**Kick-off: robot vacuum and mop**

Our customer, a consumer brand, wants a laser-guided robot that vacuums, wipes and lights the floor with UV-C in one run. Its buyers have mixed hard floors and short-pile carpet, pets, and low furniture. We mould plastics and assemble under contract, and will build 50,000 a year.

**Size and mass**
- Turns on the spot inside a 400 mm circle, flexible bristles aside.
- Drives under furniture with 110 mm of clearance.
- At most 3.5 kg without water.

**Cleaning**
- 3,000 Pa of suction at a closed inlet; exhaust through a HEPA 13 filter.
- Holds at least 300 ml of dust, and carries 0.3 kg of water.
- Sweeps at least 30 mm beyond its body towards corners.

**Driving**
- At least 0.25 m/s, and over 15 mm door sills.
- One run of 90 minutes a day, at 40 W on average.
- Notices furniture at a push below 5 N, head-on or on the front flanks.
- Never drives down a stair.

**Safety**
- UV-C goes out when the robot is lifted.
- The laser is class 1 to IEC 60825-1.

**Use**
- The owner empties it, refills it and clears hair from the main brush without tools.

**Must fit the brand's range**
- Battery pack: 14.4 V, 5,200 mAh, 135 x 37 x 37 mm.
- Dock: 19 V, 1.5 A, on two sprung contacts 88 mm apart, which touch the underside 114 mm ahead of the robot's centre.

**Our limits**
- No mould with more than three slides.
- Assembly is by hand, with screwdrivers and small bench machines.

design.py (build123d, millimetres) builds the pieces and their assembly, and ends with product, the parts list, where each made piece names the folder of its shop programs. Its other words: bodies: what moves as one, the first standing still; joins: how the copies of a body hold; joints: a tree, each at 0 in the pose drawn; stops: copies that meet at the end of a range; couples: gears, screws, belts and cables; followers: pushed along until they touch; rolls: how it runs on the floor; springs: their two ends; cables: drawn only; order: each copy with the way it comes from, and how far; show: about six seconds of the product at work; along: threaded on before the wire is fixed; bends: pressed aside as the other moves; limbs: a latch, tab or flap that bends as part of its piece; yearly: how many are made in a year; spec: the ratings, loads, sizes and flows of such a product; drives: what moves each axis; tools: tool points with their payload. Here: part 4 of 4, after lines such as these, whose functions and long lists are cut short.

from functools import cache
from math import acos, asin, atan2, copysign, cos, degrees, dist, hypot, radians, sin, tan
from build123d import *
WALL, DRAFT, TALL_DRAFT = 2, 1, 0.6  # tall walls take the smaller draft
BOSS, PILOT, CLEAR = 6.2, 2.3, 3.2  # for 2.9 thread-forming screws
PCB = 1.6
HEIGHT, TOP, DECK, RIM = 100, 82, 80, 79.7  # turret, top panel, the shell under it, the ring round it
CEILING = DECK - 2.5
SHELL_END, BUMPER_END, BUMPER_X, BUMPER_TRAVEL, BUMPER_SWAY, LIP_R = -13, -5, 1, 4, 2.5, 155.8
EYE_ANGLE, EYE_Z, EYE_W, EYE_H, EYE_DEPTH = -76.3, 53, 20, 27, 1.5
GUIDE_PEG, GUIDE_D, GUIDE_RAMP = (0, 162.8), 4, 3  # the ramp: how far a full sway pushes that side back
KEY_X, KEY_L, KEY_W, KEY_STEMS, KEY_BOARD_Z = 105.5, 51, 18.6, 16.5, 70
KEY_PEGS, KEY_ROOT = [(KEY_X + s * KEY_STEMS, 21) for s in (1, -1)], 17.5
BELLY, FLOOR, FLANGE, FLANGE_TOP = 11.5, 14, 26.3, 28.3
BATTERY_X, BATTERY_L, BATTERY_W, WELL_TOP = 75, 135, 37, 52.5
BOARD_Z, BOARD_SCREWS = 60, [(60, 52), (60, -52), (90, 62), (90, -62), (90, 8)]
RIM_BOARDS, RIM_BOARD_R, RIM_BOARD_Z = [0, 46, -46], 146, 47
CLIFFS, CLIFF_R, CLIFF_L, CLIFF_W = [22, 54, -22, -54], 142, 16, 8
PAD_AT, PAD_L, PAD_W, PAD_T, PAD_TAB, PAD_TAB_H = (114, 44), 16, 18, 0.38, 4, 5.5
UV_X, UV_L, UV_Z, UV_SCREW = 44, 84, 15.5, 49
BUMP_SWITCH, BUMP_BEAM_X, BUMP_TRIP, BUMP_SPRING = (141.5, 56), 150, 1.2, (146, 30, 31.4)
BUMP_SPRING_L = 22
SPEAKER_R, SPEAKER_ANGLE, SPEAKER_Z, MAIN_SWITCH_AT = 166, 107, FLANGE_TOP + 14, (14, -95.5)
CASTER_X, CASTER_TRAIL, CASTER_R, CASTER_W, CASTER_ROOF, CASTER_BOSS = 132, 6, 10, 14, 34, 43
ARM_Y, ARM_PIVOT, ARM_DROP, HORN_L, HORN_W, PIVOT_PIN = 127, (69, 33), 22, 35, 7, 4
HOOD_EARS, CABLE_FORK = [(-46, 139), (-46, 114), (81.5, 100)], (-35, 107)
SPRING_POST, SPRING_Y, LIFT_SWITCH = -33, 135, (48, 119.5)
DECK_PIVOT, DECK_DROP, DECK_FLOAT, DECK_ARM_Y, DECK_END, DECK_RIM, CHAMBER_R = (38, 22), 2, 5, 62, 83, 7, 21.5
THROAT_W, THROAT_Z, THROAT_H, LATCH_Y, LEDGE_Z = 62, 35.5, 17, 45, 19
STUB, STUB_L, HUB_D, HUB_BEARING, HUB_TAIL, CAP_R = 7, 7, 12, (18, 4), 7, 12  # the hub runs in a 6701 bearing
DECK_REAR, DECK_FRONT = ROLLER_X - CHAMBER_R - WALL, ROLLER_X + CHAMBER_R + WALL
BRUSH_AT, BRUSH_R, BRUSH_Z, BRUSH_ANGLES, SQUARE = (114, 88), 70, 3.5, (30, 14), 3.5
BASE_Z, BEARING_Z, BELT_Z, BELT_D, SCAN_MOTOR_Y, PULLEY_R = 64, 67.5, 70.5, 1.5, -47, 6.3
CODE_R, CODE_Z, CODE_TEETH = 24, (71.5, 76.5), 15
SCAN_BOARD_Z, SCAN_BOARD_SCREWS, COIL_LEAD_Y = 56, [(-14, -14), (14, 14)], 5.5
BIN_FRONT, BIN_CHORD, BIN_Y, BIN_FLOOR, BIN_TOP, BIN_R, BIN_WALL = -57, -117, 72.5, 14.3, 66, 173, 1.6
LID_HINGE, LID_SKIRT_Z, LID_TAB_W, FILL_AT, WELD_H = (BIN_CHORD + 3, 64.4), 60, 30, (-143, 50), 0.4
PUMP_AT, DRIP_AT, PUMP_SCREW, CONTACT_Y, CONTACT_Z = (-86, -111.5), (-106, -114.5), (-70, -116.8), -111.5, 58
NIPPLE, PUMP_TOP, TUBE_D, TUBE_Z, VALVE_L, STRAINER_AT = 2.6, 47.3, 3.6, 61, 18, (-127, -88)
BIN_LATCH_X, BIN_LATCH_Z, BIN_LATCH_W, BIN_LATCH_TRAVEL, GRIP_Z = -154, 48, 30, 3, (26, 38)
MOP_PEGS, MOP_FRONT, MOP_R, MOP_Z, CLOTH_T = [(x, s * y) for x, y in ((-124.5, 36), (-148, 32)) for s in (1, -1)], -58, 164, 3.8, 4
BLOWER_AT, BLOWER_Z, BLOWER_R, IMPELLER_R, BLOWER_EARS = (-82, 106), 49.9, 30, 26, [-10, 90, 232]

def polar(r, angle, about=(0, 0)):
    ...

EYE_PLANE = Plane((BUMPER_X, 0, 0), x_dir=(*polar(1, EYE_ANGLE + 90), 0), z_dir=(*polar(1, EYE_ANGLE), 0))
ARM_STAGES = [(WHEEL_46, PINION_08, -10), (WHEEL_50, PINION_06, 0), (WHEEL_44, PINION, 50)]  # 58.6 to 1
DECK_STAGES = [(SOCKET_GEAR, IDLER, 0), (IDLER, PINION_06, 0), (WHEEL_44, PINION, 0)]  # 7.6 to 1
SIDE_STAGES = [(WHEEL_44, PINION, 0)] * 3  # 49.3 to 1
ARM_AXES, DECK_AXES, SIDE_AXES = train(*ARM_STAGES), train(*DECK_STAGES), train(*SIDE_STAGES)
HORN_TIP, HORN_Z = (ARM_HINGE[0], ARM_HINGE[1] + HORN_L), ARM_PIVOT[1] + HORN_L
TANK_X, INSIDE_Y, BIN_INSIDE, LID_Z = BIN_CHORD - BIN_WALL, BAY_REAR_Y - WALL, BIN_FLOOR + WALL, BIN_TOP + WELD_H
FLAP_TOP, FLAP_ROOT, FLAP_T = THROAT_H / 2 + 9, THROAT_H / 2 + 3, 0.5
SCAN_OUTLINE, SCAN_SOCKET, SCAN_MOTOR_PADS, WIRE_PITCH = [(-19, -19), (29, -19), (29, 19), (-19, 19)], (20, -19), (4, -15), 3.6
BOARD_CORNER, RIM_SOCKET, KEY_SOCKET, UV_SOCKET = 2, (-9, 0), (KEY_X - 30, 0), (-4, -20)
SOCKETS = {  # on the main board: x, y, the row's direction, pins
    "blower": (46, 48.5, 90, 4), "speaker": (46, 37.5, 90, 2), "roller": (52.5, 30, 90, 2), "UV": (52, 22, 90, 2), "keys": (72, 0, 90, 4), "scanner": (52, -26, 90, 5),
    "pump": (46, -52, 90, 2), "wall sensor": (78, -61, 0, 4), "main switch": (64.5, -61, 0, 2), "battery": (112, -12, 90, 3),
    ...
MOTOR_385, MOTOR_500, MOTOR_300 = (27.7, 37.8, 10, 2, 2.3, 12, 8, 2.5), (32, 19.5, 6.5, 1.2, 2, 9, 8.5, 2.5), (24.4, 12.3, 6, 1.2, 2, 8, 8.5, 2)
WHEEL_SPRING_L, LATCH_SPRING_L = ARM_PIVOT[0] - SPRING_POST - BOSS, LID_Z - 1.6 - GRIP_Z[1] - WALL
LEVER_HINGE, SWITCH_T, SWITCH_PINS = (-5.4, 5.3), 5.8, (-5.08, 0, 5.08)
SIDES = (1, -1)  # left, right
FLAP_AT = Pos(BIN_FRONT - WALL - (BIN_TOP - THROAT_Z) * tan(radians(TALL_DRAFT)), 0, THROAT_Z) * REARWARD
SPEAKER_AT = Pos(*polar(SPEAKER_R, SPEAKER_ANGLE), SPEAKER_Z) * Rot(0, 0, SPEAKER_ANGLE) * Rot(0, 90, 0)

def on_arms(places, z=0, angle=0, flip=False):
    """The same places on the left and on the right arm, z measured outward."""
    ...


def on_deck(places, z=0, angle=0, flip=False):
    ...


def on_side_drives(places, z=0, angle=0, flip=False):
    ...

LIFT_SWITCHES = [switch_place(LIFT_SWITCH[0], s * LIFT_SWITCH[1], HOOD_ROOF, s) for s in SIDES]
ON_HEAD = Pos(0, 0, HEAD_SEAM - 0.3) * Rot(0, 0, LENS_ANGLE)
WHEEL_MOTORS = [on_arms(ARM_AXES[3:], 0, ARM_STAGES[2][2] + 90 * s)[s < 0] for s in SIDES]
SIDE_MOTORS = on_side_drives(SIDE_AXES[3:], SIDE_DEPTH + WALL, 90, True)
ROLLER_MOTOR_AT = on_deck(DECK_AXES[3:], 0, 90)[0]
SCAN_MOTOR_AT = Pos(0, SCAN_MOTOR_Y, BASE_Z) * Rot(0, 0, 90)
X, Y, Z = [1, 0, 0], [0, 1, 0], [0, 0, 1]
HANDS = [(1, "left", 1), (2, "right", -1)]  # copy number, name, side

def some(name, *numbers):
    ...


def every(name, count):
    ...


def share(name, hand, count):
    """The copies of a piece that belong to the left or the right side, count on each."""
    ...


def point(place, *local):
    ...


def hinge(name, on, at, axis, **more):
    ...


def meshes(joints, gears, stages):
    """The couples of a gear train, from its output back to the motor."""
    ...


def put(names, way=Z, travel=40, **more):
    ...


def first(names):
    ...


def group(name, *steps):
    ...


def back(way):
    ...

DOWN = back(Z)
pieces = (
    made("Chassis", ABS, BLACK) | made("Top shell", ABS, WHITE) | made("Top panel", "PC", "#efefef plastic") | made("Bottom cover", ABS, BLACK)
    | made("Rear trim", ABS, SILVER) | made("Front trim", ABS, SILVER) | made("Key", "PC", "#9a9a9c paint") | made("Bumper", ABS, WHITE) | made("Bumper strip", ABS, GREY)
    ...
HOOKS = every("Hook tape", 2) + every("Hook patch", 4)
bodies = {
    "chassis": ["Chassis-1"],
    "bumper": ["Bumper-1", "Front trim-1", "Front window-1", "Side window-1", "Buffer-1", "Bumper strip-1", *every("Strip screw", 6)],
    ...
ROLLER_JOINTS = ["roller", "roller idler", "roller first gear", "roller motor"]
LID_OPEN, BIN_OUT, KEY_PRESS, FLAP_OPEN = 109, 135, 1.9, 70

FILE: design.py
joints = [
    {"name": "bumper", "type": "slide", "on": "chassis", "moves": "bumper", "at": [GUIDE_PEG[0], 0, FLANGE_TOP], "axis": X, "range": [-BUMPER_TRAVEL, 0]},
    hinge("main rocker", "chassis", [*MAIN_SWITCH_AT, BELLY - 0.75], back(Y), range=[0, 22]),
    hinge("scanner", "chassis", [0, 0, BELT_Z], Z),
    hinge("scanner motor", "chassis", [0, SCAN_MOTOR_Y, BELT_Z], Z),
    hinge("caster swivel", "chassis", [CASTER_X, 0, CASTER_ROOF + 4], Z),
    hinge("caster roller", "caster swivel", [CASTER_X - CASTER_TRAIL, 0, CASTER_R], Y),
    hinge("deck", "chassis", [DECK_PIVOT[0], 0, DECK_PIVOT[1]], Y, range=[-DECK_DROP, DECK_FLOAT], lifted=True, holds_by="load"),  # as drawn it rides on the floor
    *[hinge(name, "deck", point(place, 0, 0, 6), Y) for name, place in zip(ROLLER_JOINTS, on_deck(DECK_AXES))],
    hinge("blower", "chassis", [*BLOWER_AT, BLOWER_Z + 18], Z),
    {"name": "container", "type": "slide", "on": "chassis", "moves": "container", "at": [BIN_CHORD, 0, BIN_FLOOR], "axis": X, "range": [-BIN_OUT, 0], "comes_out": True,
     "after": {"container latch": -BIN_LATCH_TRAVEL}, "holds_by": ["Container latch-1", "Top shell-1"]},
    {"name": "container latch", "type": "slide", "on": "container", "moves": "container latch", "at": [BIN_LATCH_X, 0, BIN_LATCH_Z], "axis": Z, "range": [-BIN_LATCH_TRAVEL, 0]},
    hinge("dust lid", "container", [LID_HINGE[0], 0, LID_HINGE[1]], back(Y), range=[0, LID_OPEN], after={"container latch": -BIN_LATCH_TRAVEL, "container": -BIN_OUT}, holds_by=["Lid seal-1", "Container-1"]),
]
stops = [
    {"joint": "bumper", "at": 0, "between": ["Bumper strip-1", "Chassis-1"]}, {"joint": "bumper", "at": -BUMPER_TRAVEL, "between": ["Bumper strip-1", "Chassis-1"]},
    {"joint": "deck", "at": -DECK_DROP, "between": ["Deck-1", "Chassis-1"]}, {"joint": "deck", "at": DECK_FLOAT, "between": ["Deck-1", "Top shell-1"]},
    {"joint": "container", "at": 0, "between": ["Container-1", "Chassis-1"]},
    {"joint": "container latch", "at": 0, "between": ["Container latch-1", "Tank lid-1"]}, {"joint": "container latch", "at": -BIN_LATCH_TRAVEL, "between": ["Container latch-1", "Container-1"]},
    {"joint": "dust lid", "at": 0, "between": ["Dust lid-1", "Container-1"]}, {"joint": "dust lid", "at": LID_OPEN, "between": ["Dust lid-1", "Tank lid-1"]},
]
couples = [{"follows": "scanner motor", "drive": "scanner", "between": ["Scanner pulley-1", "Scanner rotor-1"], "belt": "Scanner belt-1"},
           *meshes(ROLLER_JOINTS, ["Socket gear-1", "Idler gear-1", "First gear-3", "Motor pinion-3"], DECK_STAGES)]
drives = [  # at the joint; the drivers limit the peaks
    {"joint": "scanner", "by": ["Scanner motor-1", "Scanner motor shaft-1"], "rated": 0.0028, "peak": 0.012, "speed": 1980},
    {"joint": "roller", "by": ["Roller motor-1", "Roller motor shaft-1"], "rated": 0.045, "peak": 0.12, "speed": 6600},
    {"joint": "blower", "by": ["Blower-1", "Impeller-1"], "rated": 0.007, "peak": 0.012, "speed": 156000},
]
springs = [{"copy": "Latch spring-1", "from": ["container", [BIN_LATCH_X, 0, GRIP_Z[1] + WALL]], "to": ["container latch", [BIN_LATCH_X, 0, GRIP_Z[1] + WALL + LATCH_SPRING_L]]}]
followers = []
joins = [
    ["Top panel-1", "Top shell-1", "glue"], ["Rear trim-1", "Top shell-1", "glue"], ["Battery pad-1", "Bottom cover-1", "glue"], ["Quartz window-1", "Bottom cover-1", "glue"],
    ["Front trim-1", "Bumper-1", "glue"], ["Front window-1", "Bumper-1", "glue"], ["Side window-1", "Bumper-1", "glue"], ["Buffer-1", "Bumper-1", "glue"],
    *[[name, "Chassis-1", "stake"] for name in every("Charging pad", 2)],  # their tabs are folded over
    *[[name, "Chassis-1", "glue"] for name in ("Speaker-1", "Pump contact pins-1")], ["Main switch-1", "Chassis-1", "snap"],
    ["Turret disc-1", "Turret guard-1", "glue"], ["Scanner bearing inner ring-1", "Scanner base-1", "glue"], ["Scanner bearing outer ring-1", "Scanner rotor-1", "glue"],
    ["Fixed link coil-1", "Scanner base-1", "glue"], ["Turning link coil-1", "Scanner rotor-1", "glue"], ["Angle gate-1", "Scanner base-1", "glue"], ["Scanner pulley-1", "Scanner motor shaft-1", "press"],
    ["Caster stem-1", "Caster fork-1", "press"], ["Caster pin-1", "Caster fork-1", "snap"],
    ["Bellows-1", "Deck-1", "snap"],  # its rear collar is buttoned into the throat frame and stays there while the folds give
    ["Throat gasket-1", "Throat frame-1", "glue"], ["Hub bearing outer ring-1", "Deck gear case-1", "press"], ["Hub bearing inner ring-1", "Socket gear-1", "press"],
    ["Roller guard-1", "Deck-1", "snap"], ["Guard lip-1", "Roller guard-1", "glue"], ["Roller bush-1", "Bearing cap-1", "press"],
    ["Motor pinion-3", "Roller motor shaft-1", "press"],
    ["Roller sleeve-1", "Roller core-1", "press"], *[[name, "Roller sleeve-1", "glue"] for name in every("Bristle strip", 2)],
    ["Drive plug-1", "Roller core-1", "glue"], ["Idle plug-1", "Roller core-1", "glue"], ["Roller pin-1", "Idle plug-1", "press"],
    ["Duct gasket-1", "Air duct-1", "glue"], ["Blower gasket-1", "Air duct-1", "glue"],
    ["Tank lid-1", "Container-1", "weld"], ["Fill plug-1", "Tank lid-1", "press"], ["Water pump-1", "Container-1", "press"], ["Dust flap-1", "Container-1", "glue"],
    ["Lid seal-1", "Dust lid-1", "glue"], ["Filter gasket-1", "HEPA filter-1", "glue"], ["Suction tube-1", "Container-1", "press"], ["Suction tube-1", "Strainer-1", "press"],
    ["Suction tube-1", "Water pump-1", "press"], ["Drip tube-1", "Water pump-1", "press"], ["Drip tube-1", "Check valve-1", "press"], ["Check valve-1", "Container-1", "press"], ["Pump contact pads-1", "Container-1", "glue"],
    *[join for name in every("Mop grommet", 4) for join in ([name, "Mop plate-1", "snap"], [name, "Container-1", "press"])],
    *[join for name in HOOKS for join in ([name, "Mop plate-1", "glue"], ["Mop cloth-1", name, "sew"])],  # the cloth clings to the hooks and peels off
]
wheel_modules, side_drives, brushes = [], [], []

for n, hand, s in HANDS:
    arm, cover, hood, out, inward = f"{hand.title()} arm-1", f"{hand.title()} arm cover-1", f"{hand.title()} hood-1", [0, s, 0], [0, -s, 0]
    own = lambda *names: [f"{name}-{n}" for name in names]
    wheel_joints = [f"{hand} wheel", f"{hand} second gear", f"{hand} first gear", f"{hand} wheel motor"]
    brush_joints = [f"{hand} brush", f"{hand} lower gear", f"{hand} upper gear", f"{hand} brush motor"]
    bodies |= {
        f"{hand} arm": [arm, cover, *share("Arm screw", n, 3), *share("Arm gear pin", n, 2), *own("Axle bush", "Outer axle bush", "Wheel motor", "Arm pin"), f"Spring anchor screw-{n + 2}", *share("Wheel motor screw", n, 2)],
        **dict(zip(wheel_joints, (own("Wheel", "Tyre", "Axle", "Axle gear"), own("Second gear"), own("First gear"), own("Wheel motor shaft", "Motor pinion")))),
        **dict(zip(brush_joints, (own("Spindle", "Spindle gear", "Brush screw", "Brush hub") + share("Tuft", n, 3), own("Side gear"), some("Side gear", n + 2), own("Side motor shaft", "Side pinion")))),
        f"{hand} lift lever": own("Lift switch lever"),
    }
    joints += [hinge(f"{hand} arm", "chassis", [ARM_PIVOT[0], s * ARM_Y, ARM_PIVOT[1]], back(Y), range=[0, ARM_DROP], lifted=True, holds_by="load"),
               *[hinge(name, f"{hand} arm", point(on_arms([at])[n - 1], 0, 0, 6), Y) for name, at in zip(wheel_joints, ARM_AXES)],
               *[hinge(name, "chassis", point(on_side_drives([at])[n - 1], 0, 0, 4), back(Z) if s > 0 else Z) for name, at in zip(brush_joints, SIDE_AXES)],
               hinge(f"{hand} lift lever", "chassis", point(LIFT_SWITCHES[n - 1], *LEVER_HINGE, SWITCH_T / 2), [0, 0, s], range=[0, 10.5])]
    stops += [{"joint": f"{hand} arm", "at": at, "between": [arm, hood]} for at in (0, ARM_DROP)]
    followers += [{"joint": f"{hand} lift lever", "between": [*own("Lift switch lever"), arm], "toward": -1}]
    couples += meshes(wheel_joints, own("Axle gear", "Second gear", "First gear", "Motor pinion"), ARM_STAGES)
    couples += meshes(brush_joints, [*own("Spindle gear", "Side gear"), f"Side gear-{n + 2}", *own("Side pinion")], SIDE_STAGES)
    drives += [{"joint": f"{hand} wheel", "by": own("Wheel motor", "Wheel motor shaft"), "rated": 0.33, "peak": 0.6, "speed": 490},
               {"joint": f"{hand} brush", "by": own("Side motor", "Side motor shaft"), "rated": 0.05, "peak": 0.15, "speed": 650}]
    x, y, z = BUMP_SPRING
    springs += [{"copy": f"Wheel spring-{n}", "from": ["chassis", [SPRING_POST + BOSS / 2, s * SPRING_Y, HORN_Z]], "to": [f"{hand} arm", [ARM_PIVOT[0] - BOSS / 2, s * SPRING_Y, HORN_Z]]},
                {"copy": f"Bumper spring-{n}", "from": ["chassis", [x, s * y, z]], "to": ["bumper", [x + BUMP_SPRING_L, s * y, z]]}]
    pressed = [(f"Arm pin-{n}", arm), (f"Axle bush-{n}", arm), (f"Outer axle bush-{n}", cover),
               own("Motor pinion", "Wheel motor shaft"), own("Axle gear", "Axle"), own("Wheel", "Axle"), own("Spindle bush", "Side gear case"), own("Side pinion", "Side motor shaft"),
               own("Spindle gear", "Spindle")]
    joins += [[a, b, "press"] for a, b in pressed] + [[*own("Tyre", "Wheel"), "overmould"], [*own("Felt washer", "Side gear case"), "glue"]]
    joins += [[*own("Brush hub"), tuft, "overmould"] for tuft in share("Tuft", n, 3)]
    wheel_modules += [
        group(f"{hand} wheel", first(own("Wheel")), put(own("Tyre"), out, 25), put(own("Axle"), inward)),
        group(f"{hand} arm cover", first(cover), put(own("Outer axle bush"), inward, 15)),
        group(f"{hand} arm", first(arm), put([f"Axle bush-{n}", *share("Arm gear pin", n, 2)], out, 25), put(own("Wheel motor", "Wheel motor shaft"), inward), put(share("Wheel motor screw", n, 2), out, 25),
              put(own("Motor pinion"), out, 25), put(f"@{hand} wheel", inward, 45), put(own("Axle gear", "First gear"), out, 25), put(own("Second gear"), out, 25),
              put(f"@{hand} arm cover", out, 25), put(share("Arm screw", n, 3), out, 15)),
        group(f"{hand} wheel module", first(hood), put(f"@{hand} arm", DOWN, 70), put(own("Arm pin"), out, 55), put(own("Lift switch", "Lift switch lever"), Z, 20),
              put(share("Lift switch screw", n, 2), Z, 20), put(own("Wheel spring"), Z, 20), put(f"Spring anchor screw-{n}", Z, 20), put(f"Spring anchor screw-{n + 2}", out, 20)),
        put(f"@{hand} wheel module", Z, 85), put(share("Hood screw", n, 3), Z, 50)]
    side_drives += [
        group(f"{hand} spindle", first(own("Spindle")), put(own("Spindle gear"), Z, 15)),
        group(f"{hand} brush motor", first(own("Side gear cover")), put(own("Side motor", "Side motor shaft"), Z, 20), put(share("Side motor screw", n, 2), DOWN, 20), put(own("Side pinion"), DOWN, 20)),
        group(f"{hand} side drive", first(own("Side gear case")), put([*own("Spindle bush"), *share("Side gear pin", n, 2)], Z, 30), put(f"@{hand} spindle", Z, 50), put(own("Felt washer"), DOWN, 25), put(own("Side gear"), Z, 25), put(f"Side gear-{n + 2}", Z, 25)),
        put(f"@{hand} side drive", Z, 70), put(f"@{hand} brush motor", Z, 45), put(share("Side drive screw", n, 3), Z, 55)]
    tufts = [put(tuft, [*polar(1, BRUSH_ANGLES[n - 1] + 120 * k), 0], 15) for k, tuft in enumerate(share("Tuft", n, 3))]
    brushes += [group(f"{hand} brush", first(own("Brush hub")), *tufts), put(f"@{hand} brush", DOWN, 15), put(own("Brush screw"), DOWN, 15)]

order = [
    first("Chassis-1"), put([*every("Charging pad", 2)], DOWN, 15), put(["Main switch-1", "Main rocker-1"], DOWN, 25),
    put([*every("Cliff sensor", 4), "Speaker-1", "Pump contact pins-1"], Z, 60), put(every("Cliff sensor screw", 4), Z, 60),
    group("caster roller", first("Caster roller-1"), put("Caster pin-1", Y, 25)),
    group("caster", first("Caster fork-1"), put("Caster stem-1", DOWN), put("@caster roller", DOWN, 25)),
    put("@caster", DOWN, 45), put("Caster clip-1", back(X), 12),
    group("bearing cap", first("Bearing cap-1"), put("Roller bush-1", Y, 10)),
    group("roller", first("Roller core-1"), put("Roller sleeve-1", Y, 165), put(every("Bristle strip", 2), in_place="wound"), put("Drive plug-1", Y, 20), put("Idle plug-1", back(Y), 20),
          put("Roller pin-1", back(Y), 20), put("@bearing cap", back(Y), 15)),
    group("roller drive", first("Deck gear case-1"), put(every("Deck gear pin", 2), Y, 25), put(["Hub bearing inner ring-1", "Hub bearing outer ring-1"], Y, 25),
          put(["Roller motor-1", "Roller motor shaft-1"], back(Y)), put(every("Roller motor screw", 2), Y, 25),
          put("Motor pinion-3", Y, 25), put(["First gear-3", "Socket gear-1"], Y, 25), put("Idler gear-1", Y, 25), put("Deck gear cover-1", Y, 15), put(some("Deck screw", 1, 2), Y, 15)),
    group("roller guard", first("Roller guard-1"), put("Guard lip-1", DOWN, 10)),
    group("throat frame", first("Throat frame-1"), put("Throat gasket-1", back(X), 10)),
    group("deck", first("Deck-1"), put("@roller drive", Y, 60), put(some("Deck screw", 3, 4), back(Y), 180), put("Bellows-1", back(X), 20), put("@throat frame", back(X), 15)),
    put("@deck", Z, 80), put(every("Pivot cap", 2), Z, 60), put(every("Pivot cap screw", 2), Z, 60),
    *wheel_modules, *side_drives,
    group("duct", first("Air duct-1"), put("Duct gasket-1", back(X), 10), put("Blower gasket-1", Z, 10)),
    put("@duct", Z, 50), put(["Blower-1", "Impeller-1"], Z, 35), put(every("Blower screw", 3), Z, 45),
    put(every("Bumper switch", 2), Z, 50), put(every("Bumper switch screw", 2), Z, 50), put(every("Bumper spring", 2), Z, 45),
    put([*every("Rim board", 3), "Wall sensor-1", "Main board-1"], Z, 35), put([*every("Rim board screw", 3), "Wall sensor screw-1", *every("Main board screw", 5)], Z, 45),
    group("filter", first("Filter frame-1"), put("Mesh filter-1", back(X), 20), put("Foam filter-1", back(X), 20), put("HEPA filter-1", back(X), 20), put("Filter gasket-1", back(X), 10)),
    group("dust lid", first("Dust lid-1"), put("Lid seal-1", DOWN, 10)),
    group("mop", first("Mop plate-1"), put(every("Mop grommet", 4), Z, 10), put(HOOKS, DOWN, 10), put("Mop cloth-1", DOWN, 10)),
    group("container", first("Container-1"), put(["Water pump-1", "Check valve-1", "Strainer-1"], Z, 55), put("Pump contact pads-1", Z, 15), put("Drip tube-1", Z, 35), put("Suction tube-1", in_place="threaded"),
          {"put": ["Dust flap-1"], "path": [[-5, 0, 0], [0, 0, 50]]}, put("Latch spring-1", Z, 30), put("Container latch-1", Z, 25), put("@filter", Z, 55), put("@dust lid", Z, 15), put("Tank lid-1", Z, 15),
          put("Fill plug-1", Z, 10), put("Pump cover-1", Z, 15), put("Pump cover screw-1", Z, 20), put("@mop", DOWN, 15)),
    put("@container", back(X), BIN_OUT),
    group("scanner head", first("Scanner rotor-1"), put("Turning link coil-1", DOWN, 20), put("Ranging module-1", Z, 15), put(every("Ranging module screw", 2), Z, 20), put("Scanner cap-1", Z, 20),
          put(every("Scanner cap screw", 2), DOWN, 25)),
    group("scanner", first("Scanner base-1"), put(["Fixed link coil-1", "Angle gate-1"], Z, 15), put("Scanner board-1", DOWN, 15), put(every("Scanner board screw", 2), DOWN, 15),
          put(["Scanner bearing inner ring-1", "Scanner bearing outer ring-1"], Z, 15), put(["Scanner motor-1", "Scanner motor shaft-1"], DOWN, 15),
          put(every("Scanner motor screw", 2), Z, 20), put("Scanner pulley-1", Z, 15), put("@scanner head", Z, 20), put("Scanner belt-1", in_place="wound")),
    group("top shell", first("Top shell-1"), put("Rear trim-1", Z, 20), put("Key-1", DOWN, 20), put("Key board-1", DOWN, 20), put(every("Key board screw", 2), DOWN, 20),
          put("Turret guard-1", DOWN, 45), put("Turret disc-1", Z, 10), put("@scanner", DOWN, 45), put(every("Scanner screw", 4), DOWN, 25)),
    put("@top shell", Z, 70), put(every("Shell screw", 8), DOWN, 80),
    group("bumper", first("Bumper-1"), put("Front trim-1", Z, 20), put("Front window-1", X, 15), put("Side window-1", list(EYE_PLANE.z_dir), 10), put("Buffer-1", X, 180)),
    {"put": ["@bumper"], "path": [[10, 0, 0], [0, -BUMPER_SWAY, 0], [180, 0, 0]]}, put("Bumper strip-1", DOWN, 35), put(every("Strip screw", 6), DOWN, 40),
    put("Battery-1", DOWN, 55),
    group("bottom cover", first("Bottom cover-1"), put(["Quartz window-1", "Battery pad-1"], Z, 10), put("UV board-1", Z, 10), put(every("UV board screw", 2), Z, 15)),
    put("@bottom cover", DOWN, 25), put(every("Cover screw", 6), DOWN, 30), put("Top panel-1", Z, 30),
    {"put": ["@roller"], "path": [[0, -STUB_L - 1, 0], [0, 0, -45]]},
    put("@roller guard", DOWN, 25), *brushes,
]


# ---- Cables
# Rails: the pack gives 14.4 V at 3.5 A (7 A for a moment) through its 5 A fuse and the main switch, on JST VH plugs (10 A) and AWG 20 wire;
# the dock's pads give 19 V 1.5 A to the charger, which stops by itself when the pack's thermistor is outside 0 to 45 C;
# a step-down converter makes 5 V 2 A, and a regulator 3.3 V 0.8 A from that. Each lead has a keyed JST plug at the main board, named as in SOCKETS.
# Neighbouring plugs differ or share their pin-out: the roller has the only two-pole XH (3 A), the UV-C lamps the only two-pole ZH (1 A),
# and the lift switches three-pole ZH with the middle pole blank.
# The 12 V motors are pulsed down to their rating. The lift switches are wired to their closed contact, so a broken lead puts the UV-C out.
# The side brush motors are alike; their sockets have opposite polarity, so that both brushes sweep inwards.
# The controller finds the container by the pump's winding across the contacts, and doesn't start without it.
# 14.4 V: wheel motors (an H-bridge each, limited to 1.5 A; it shorts the motor to brake), roller and side brush motors (an H-bridge each, limited to
# 1.65 A and 0.24 A, whose current the controller reads), blower (its own 2.5 A fuse, an XH plug and its own driver: PWM in, speed out),
# UV-C LEDs (their switch is gated in hardware by both lift switches and both outer cliff sensors).
# 5 V: scanner board (coil driver, data receiver, angle gate, motor switch; the coil driver runs on between the motor's pulses), pump (a low-side switch), speaker amplifier.
# 3.3 V: controller, mapping computer with Wi-Fi, inertial sensor, wheel encoders, cliff, wall and rim sensors, bumper and lift switches, keys.
# There is no stop button: the main switch cuts the pack from all drives.
COMMON, _, NORMALLY_CLOSED = SWITCH_PINS
BOARD_TOP, LOW_RUN, HIGH_RUN, RISER_X = BOARD_Z + PCB, 72.6, 75.4, 39.3
WIRE, THIN_WIRE, PACK_WIRE, WIRE_COLOURS = 1.1, 0.9, 1.8, [f"{colour} rubber" for colour in ("red", "black", "yellow", "white", "blue", "green")]


def cable(d, finish, *corners, start="chassis", end="chassis"):
    """A lead along straight runs with round bends; its last point is on the body end."""
    at = [Vector(*c) for c in corners]
    runs = [(b - a).normalized() for a, b in zip(at, at[1:])]
    through = [[start, at[0], runs[0]]]
    for corner, before, after in zip(at[1:], runs, runs[1:]):
        reach = 3.4 * d * tan(radians(before.get_angle(after) / 2))
        through += [[start, corner - before * reach, before], [start, corner + after * reach, after]]
    through += [[end, at[-1], runs[-1]]]
    if end != start:
        through = [*through[:-4], through[-1]]
    return {"d": d, "finish": finish, "through": [[body, list(p), list(way)] for body, p, way in through]}


def socket_pin(name, offset, z):
    x, y, row, _ = SOCKETS[name]
    return (*polar(offset, row, (x, y)), z)


def bundle(name, d, *corners, end="chassis"):
    """One wire for each pin of a socket, laid round a line that starts there."""
    at, pins = [Vector(*c) for c in corners], SOCKETS[name][3]
    runs = [(b - a).normalized() for a, b in zip(at, at[1:])]
    wires = [[Plane(at[0], z_dir=runs[0]).from_local_coords(polar(d / 2 / sin(radians(180 / pins)), 360 * (k + 0.5) / pins))] for k in range(pins)]
    for corner, before, after in zip(at[1:], runs, runs[1:] + runs[-1:]):
        for wire in wires:
            wire.append(wire[-1] + before * ((corner - wire[-1]).dot(before + after) / before.dot(before + after)))
    return [cable(d, colour, *wire, end=end) for colour, wire in zip(WIRE_COLOURS, wires)]


def loom(name, *corners, end="chassis", d=THIN_WIRE):
    """A bundle that rises from its socket on the main board."""
    return bundle(name, d, socket_pin(name, 0, BOARD_TOP), socket_pin(name, 0, corners[0][2]), *corners, end=end)


def twin(name, via, ends, end="chassis", d=WIRE, pitch=2):
    """A red and a black wire from their socket, side by side past the points via, each to its own last corners."""
    return [cable(d, colour, socket_pin(name, s * pitch / 2, BOARD_TOP), socket_pin(name, s * pitch / 2, LOW_RUN + 0.6 * s), *[[v + 0.6 * s for v in p] for p in via], *last, end=end)
            for colour, s, last in zip(WIRE_COLOURS, SIDES, ends)]


def drop(x, y, z, height=LOW_RUN):
    """Straight down on to a terminal."""
    return (x, y, height), (x, y, z)


def fork(side, z):
    """Through the fork on a wheel hood."""
    return [(CABLE_FORK[0] + dx, side * CABLE_FORK[1], z) for dx in (8, -10)]


def terminals(place, size):
    return [point(place, s * size[0] / 3, 0, -size[1] - 1.5) for s in SIDES]


def shifted(p, x=0, y=0, z=0):
    return p[0] + x, p[1] + y, p[2] + z


(bx, by), plug_y, uv, scan_z, scan_top = BLOWER_AT, SOCKETS["battery"][1], (UV_X + UV_SOCKET[0], -UV_SOCKET[1]), SCAN_BOARD_Z + 4, SCAN_BOARD_Z + PCB
cables = [
    *bundle("battery", PACK_WIRE, (SOCKETS["battery"][0] - 4, plug_y, 55.5), (BATTERY_X, plug_y, 55.5), (BATTERY_X, -38, 55.5), (BATTERY_X, -52, 47)),
    *loom("keys", (SOCKETS["keys"][0], 36, 70.3), (60, 36, 70.3), (60, 0, KEY_BOARD_Z + 3.1), (KEY_SOCKET[0] + 1, 0, KEY_BOARD_Z + 3.1)),  # its loop lets the top shell lift
    *bundle("centre rim board", THIN_WIRE, (SOCKETS["centre rim board"][0] - 1, 0, BOARD_TOP + 2.2), *drop(RIM_BOARD_R + RIM_SOCKET[0], 0, RIM_BOARD_Z + PCB, BOARD_TOP + 2.2)),
    *loom("blower", (20, 78, HIGH_RUN), *fork(1, 72), (-70, 86, 72), (bx - 17.5, by - 24, BLOWER_Z + 18.8), (bx - 17.5, by - 5, BLOWER_Z + 18.8), d=1.3),
    # a loop of 120 mm lets the top shell be laid aside, and one of 130 the bottom cover, before their plugs are drawn
    *loom("scanner", *drop(RISER_X, SOCKETS["scanner"][1], 55, HIGH_RUN), (RISER_X, -76, 55), (SCAN_SOCKET[0], -76, scan_z), (SCAN_SOCKET[0], SCAN_SOCKET[1] + 1, scan_z)),
    *loom("UV", *drop(uv[0], SOCKETS["UV"][1], 40, HIGH_RUN), (uv[0], -45, 40), (uv[0], -45, 30), *drop(*uv, UV_Z + PCB, 30)),
    *loom("wall sensor", *drop(*point(EYE_PLANE.location, 0, 0, 158)[:2], EYE_Z + 6, HIGH_RUN)),
    *twin("roller", drop(RISER_X, 31, 52), [(shifted(p, y=-14), p) for p in terminals(ROLLER_MOTOR_AT, MOTOR_385)], "deck", pitch=2.5),
    *twin("pump", [(20, -68, LOW_RUN), *fork(-1, LOW_RUN)], [drop(BIN_FRONT + 3.5, CONTACT_Y + 3 * s, BIN_TOP) for s in SIDES]),
    *twin("speaker", [(20, 70, LOW_RUN), *fork(1, 69)], [drop(*point(SPEAKER_AT, 0, 2 * s, -3.8)[:2], SPEAKER_Z + 7) for s in SIDES]),
    *[cable(THIN_WIRE, colour, (CODE_R + k * WIRE_PITCH, 0, scan_top), (CODE_R + k * 2.4, 0, BASE_Z)) for colour, k in zip(WIRE_COLOURS, (-1, 0, 1))],
]
for (n, hand, s), colour in zip(HANDS, WIRE_COLOURS):
    x, y, pad_y = SOCKETS["charging pads"][0], s * 28, s * (PAD_AT[1] - PAD_W / 2 + 1.8)
    plug = WHEEL_MOTORS[n - 1] * Pos(0, 11.5, -MOTOR_385[1] - 4.5)
    lug, switch = terminals(SCAN_MOTOR_AT, MOTOR_300)[n - 1], socket_pin("main switch", 2 * s, 0)
    cables += [
        cable(1.3, colour, socket_pin("charging pads", s, BOARD_Z), socket_pin("charging pads", s, 42), (x, y, 42), (x, y, 22), *drop(PAD_AT[0], pad_y, FLOOR + PAD_T, 22)),
        cable(THIN_WIRE, colour, point(ON_HEAD, 0, 3.7 * s, -WALL), point(ON_HEAD, 0, 3.7 * s, 0), start="scanner", end="scanner"),
        cable(WIRE, colour, (BIN_FRONT - 3.7, CONTACT_Y + 2 + s, CONTACT_Z + 4), *drop(PUMP_AT[0] + 11, CONTACT_Y + 2 + s, 28, CONTACT_Z + 4), (PUMP_AT[0] + 5.4, CONTACT_Y + 2 + s, 28), start="container", end="container"),
        cable(THIN_WIRE, colour, (0, COIL_LEAD_Y * s, scan_top), (0, COIL_LEAD_Y * s, BASE_Z + WALL)),
        cable(WIRE, colour, (SCAN_MOTOR_PADS[0] + s * WIRE_PITCH / 2, SCAN_MOTOR_PADS[1], SCAN_BOARD_Z), (SCAN_MOTOR_PADS[0] + s * WIRE_PITCH / 2, SCAN_MOTOR_PADS[1], lug[2]), shifted(lug, x=10 - 2 * s), lug),
        cable(PACK_WIRE, colour, (switch[0], switch[1] - 4, BOARD_TOP + 4.5), (switch[0], MAIN_SWITCH_AT[1] - 1.5 * s, BOARD_TOP + 4.5), *drop(MAIN_SWITCH_AT[0] + 2.5 - 2.5 * s, MAIN_SWITCH_AT[1], BELLY + 16.5, BOARD_TOP + 4.5)),
        *loom(f"{hand} wheel", (62, s * 90, HIGH_RUN), point(plug, 0, 9, 0), point(plug, 0, 0, 0), end=f"{hand} arm"),
        *loom(f"{hand} outer cliff sensor", *drop(*polar(CLIFF_R, s * CLIFFS[1]), FLOOR + 11, HIGH_RUN)),
        *loom(f"{hand} front cliff sensor", *drop(*polar(CLIFF_R, s * CLIFFS[0]), FLOOR + 11, HIGH_RUN)),
        *loom(f"{hand} rim board", *drop(*polar(RIM_BOARD_R + RIM_SOCKET[0], s * RIM_BOARDS[1]), RIM_BOARD_Z + PCB, HIGH_RUN)),
        *twin(f"{hand} brush", [], [drop(*p) for p in terminals(SIDE_MOTORS[n - 1], MOTOR_500)]),
        *twin(f"{hand} lift switch", [(36, s * 84, LOW_RUN)], [(point(LIFT_SWITCHES[n - 1], x, -11, 2.9), point(LIFT_SWITCHES[n - 1], x, -5, 2.9)) for x in (COMMON, NORMALLY_CLOSED)], pitch=3),
        *loom(f"{hand} bumper switch", (110, s * 36, HIGH_RUN), *drop(134, s * 44, 45, HIGH_RUN), *drop(BUMP_SWITCH[0], s * (BUMP_SWITCH[1] - 6), FLANGE_TOP + 6, 45)),
    ]

product = {
    "name": "Robot vacuum and mop with laser scanner and UV-C",
    "yearly": 50000,
    "pieces": pieces, "bodies": bodies, "joins": joins, "joints": joints, "stops": stops, "couples": couples, "followers": followers, "springs": springs, "drives": drives,
    "bends": [["Bellows-1", "Throat frame-1"], ["Bellows-1", "Throat gasket-1"], ["Lid seal-1", "Container-1"], ["Lid seal-1", "Tank lid-1"]],
    "limbs": [{"name": "key", "of": "Key-1", "box": [[KEY_X - KEY_L, -KEY_W, KEY_BOARD_Z], [KEY_X + KEY_L, KEY_ROOT, HEIGHT]], "at": [KEY_X, KEY_ROOT, CEILING - 0.5], "axis": X, "range": [0, KEY_PRESS]},
              {"name": "dust flap", "of": "Dust flap-1", "box": [[-THROAT_W, -FLAP_ROOT, -1], [THROAT_W, THROAT_H, 2]], "at": point(FLAP_AT, 0, -FLAP_ROOT, FLAP_T), "axis": Y, "range": [0, FLAP_OPEN]}],
    "rolls": {"along": X, "wheels": [["left wheel", "Tyre-1"], ["right wheel", "Tyre-2"], ["caster roller", "Caster roller-1"]]},
    "cables": cables, "order": order,
    "tools": [{"on": "Container-1", "at": [-140, 0, 40], "payload_kg": 0.3}],
    "show": [
        {"move": {"scanner": 720, "blower": 1440, "roller": 1080, "left brush": 360, "right brush": 360}, "seconds": 1.5, "steady": True},
        {"move": {"roll": 300, "scanner": 2160, "blower": 4320, "roller": 3240, "left brush": 1080, "right brush": 1080}, "seconds": 2.5, "steady": True},
        {"move": {"bumper": -BUMPER_TRAVEL, "scanner": 2340, "roller": 3510, "left brush": 1170, "right brush": 1170}, "seconds": 0.3, "steady": True},
        {"move": {"roll": 120, "bumper": 0, "scanner": 3240, "blower": 6480, "roller": 4680, "left brush": 1560, "right brush": 1560}, "seconds": 1.5, "steady": True},
    ],
    "spec": {"size": [None, None, HEIGHT], "grams": 3100, "volts": 14.4, "watts": 40, "flows": [
        {"of": "air", "in": [DECK_REAR + 3, 0, THROAT_Z], "out": [bx + 18, by + 38, BLOWER_Z + 8], "open": {"dust flap": FLAP_OPEN}},
        {"of": "water", "in": [*STRAINER_AT, BIN_INSIDE + 2], "out": [*DRIP_AT, MOP_Z + 5.5]}]},
}
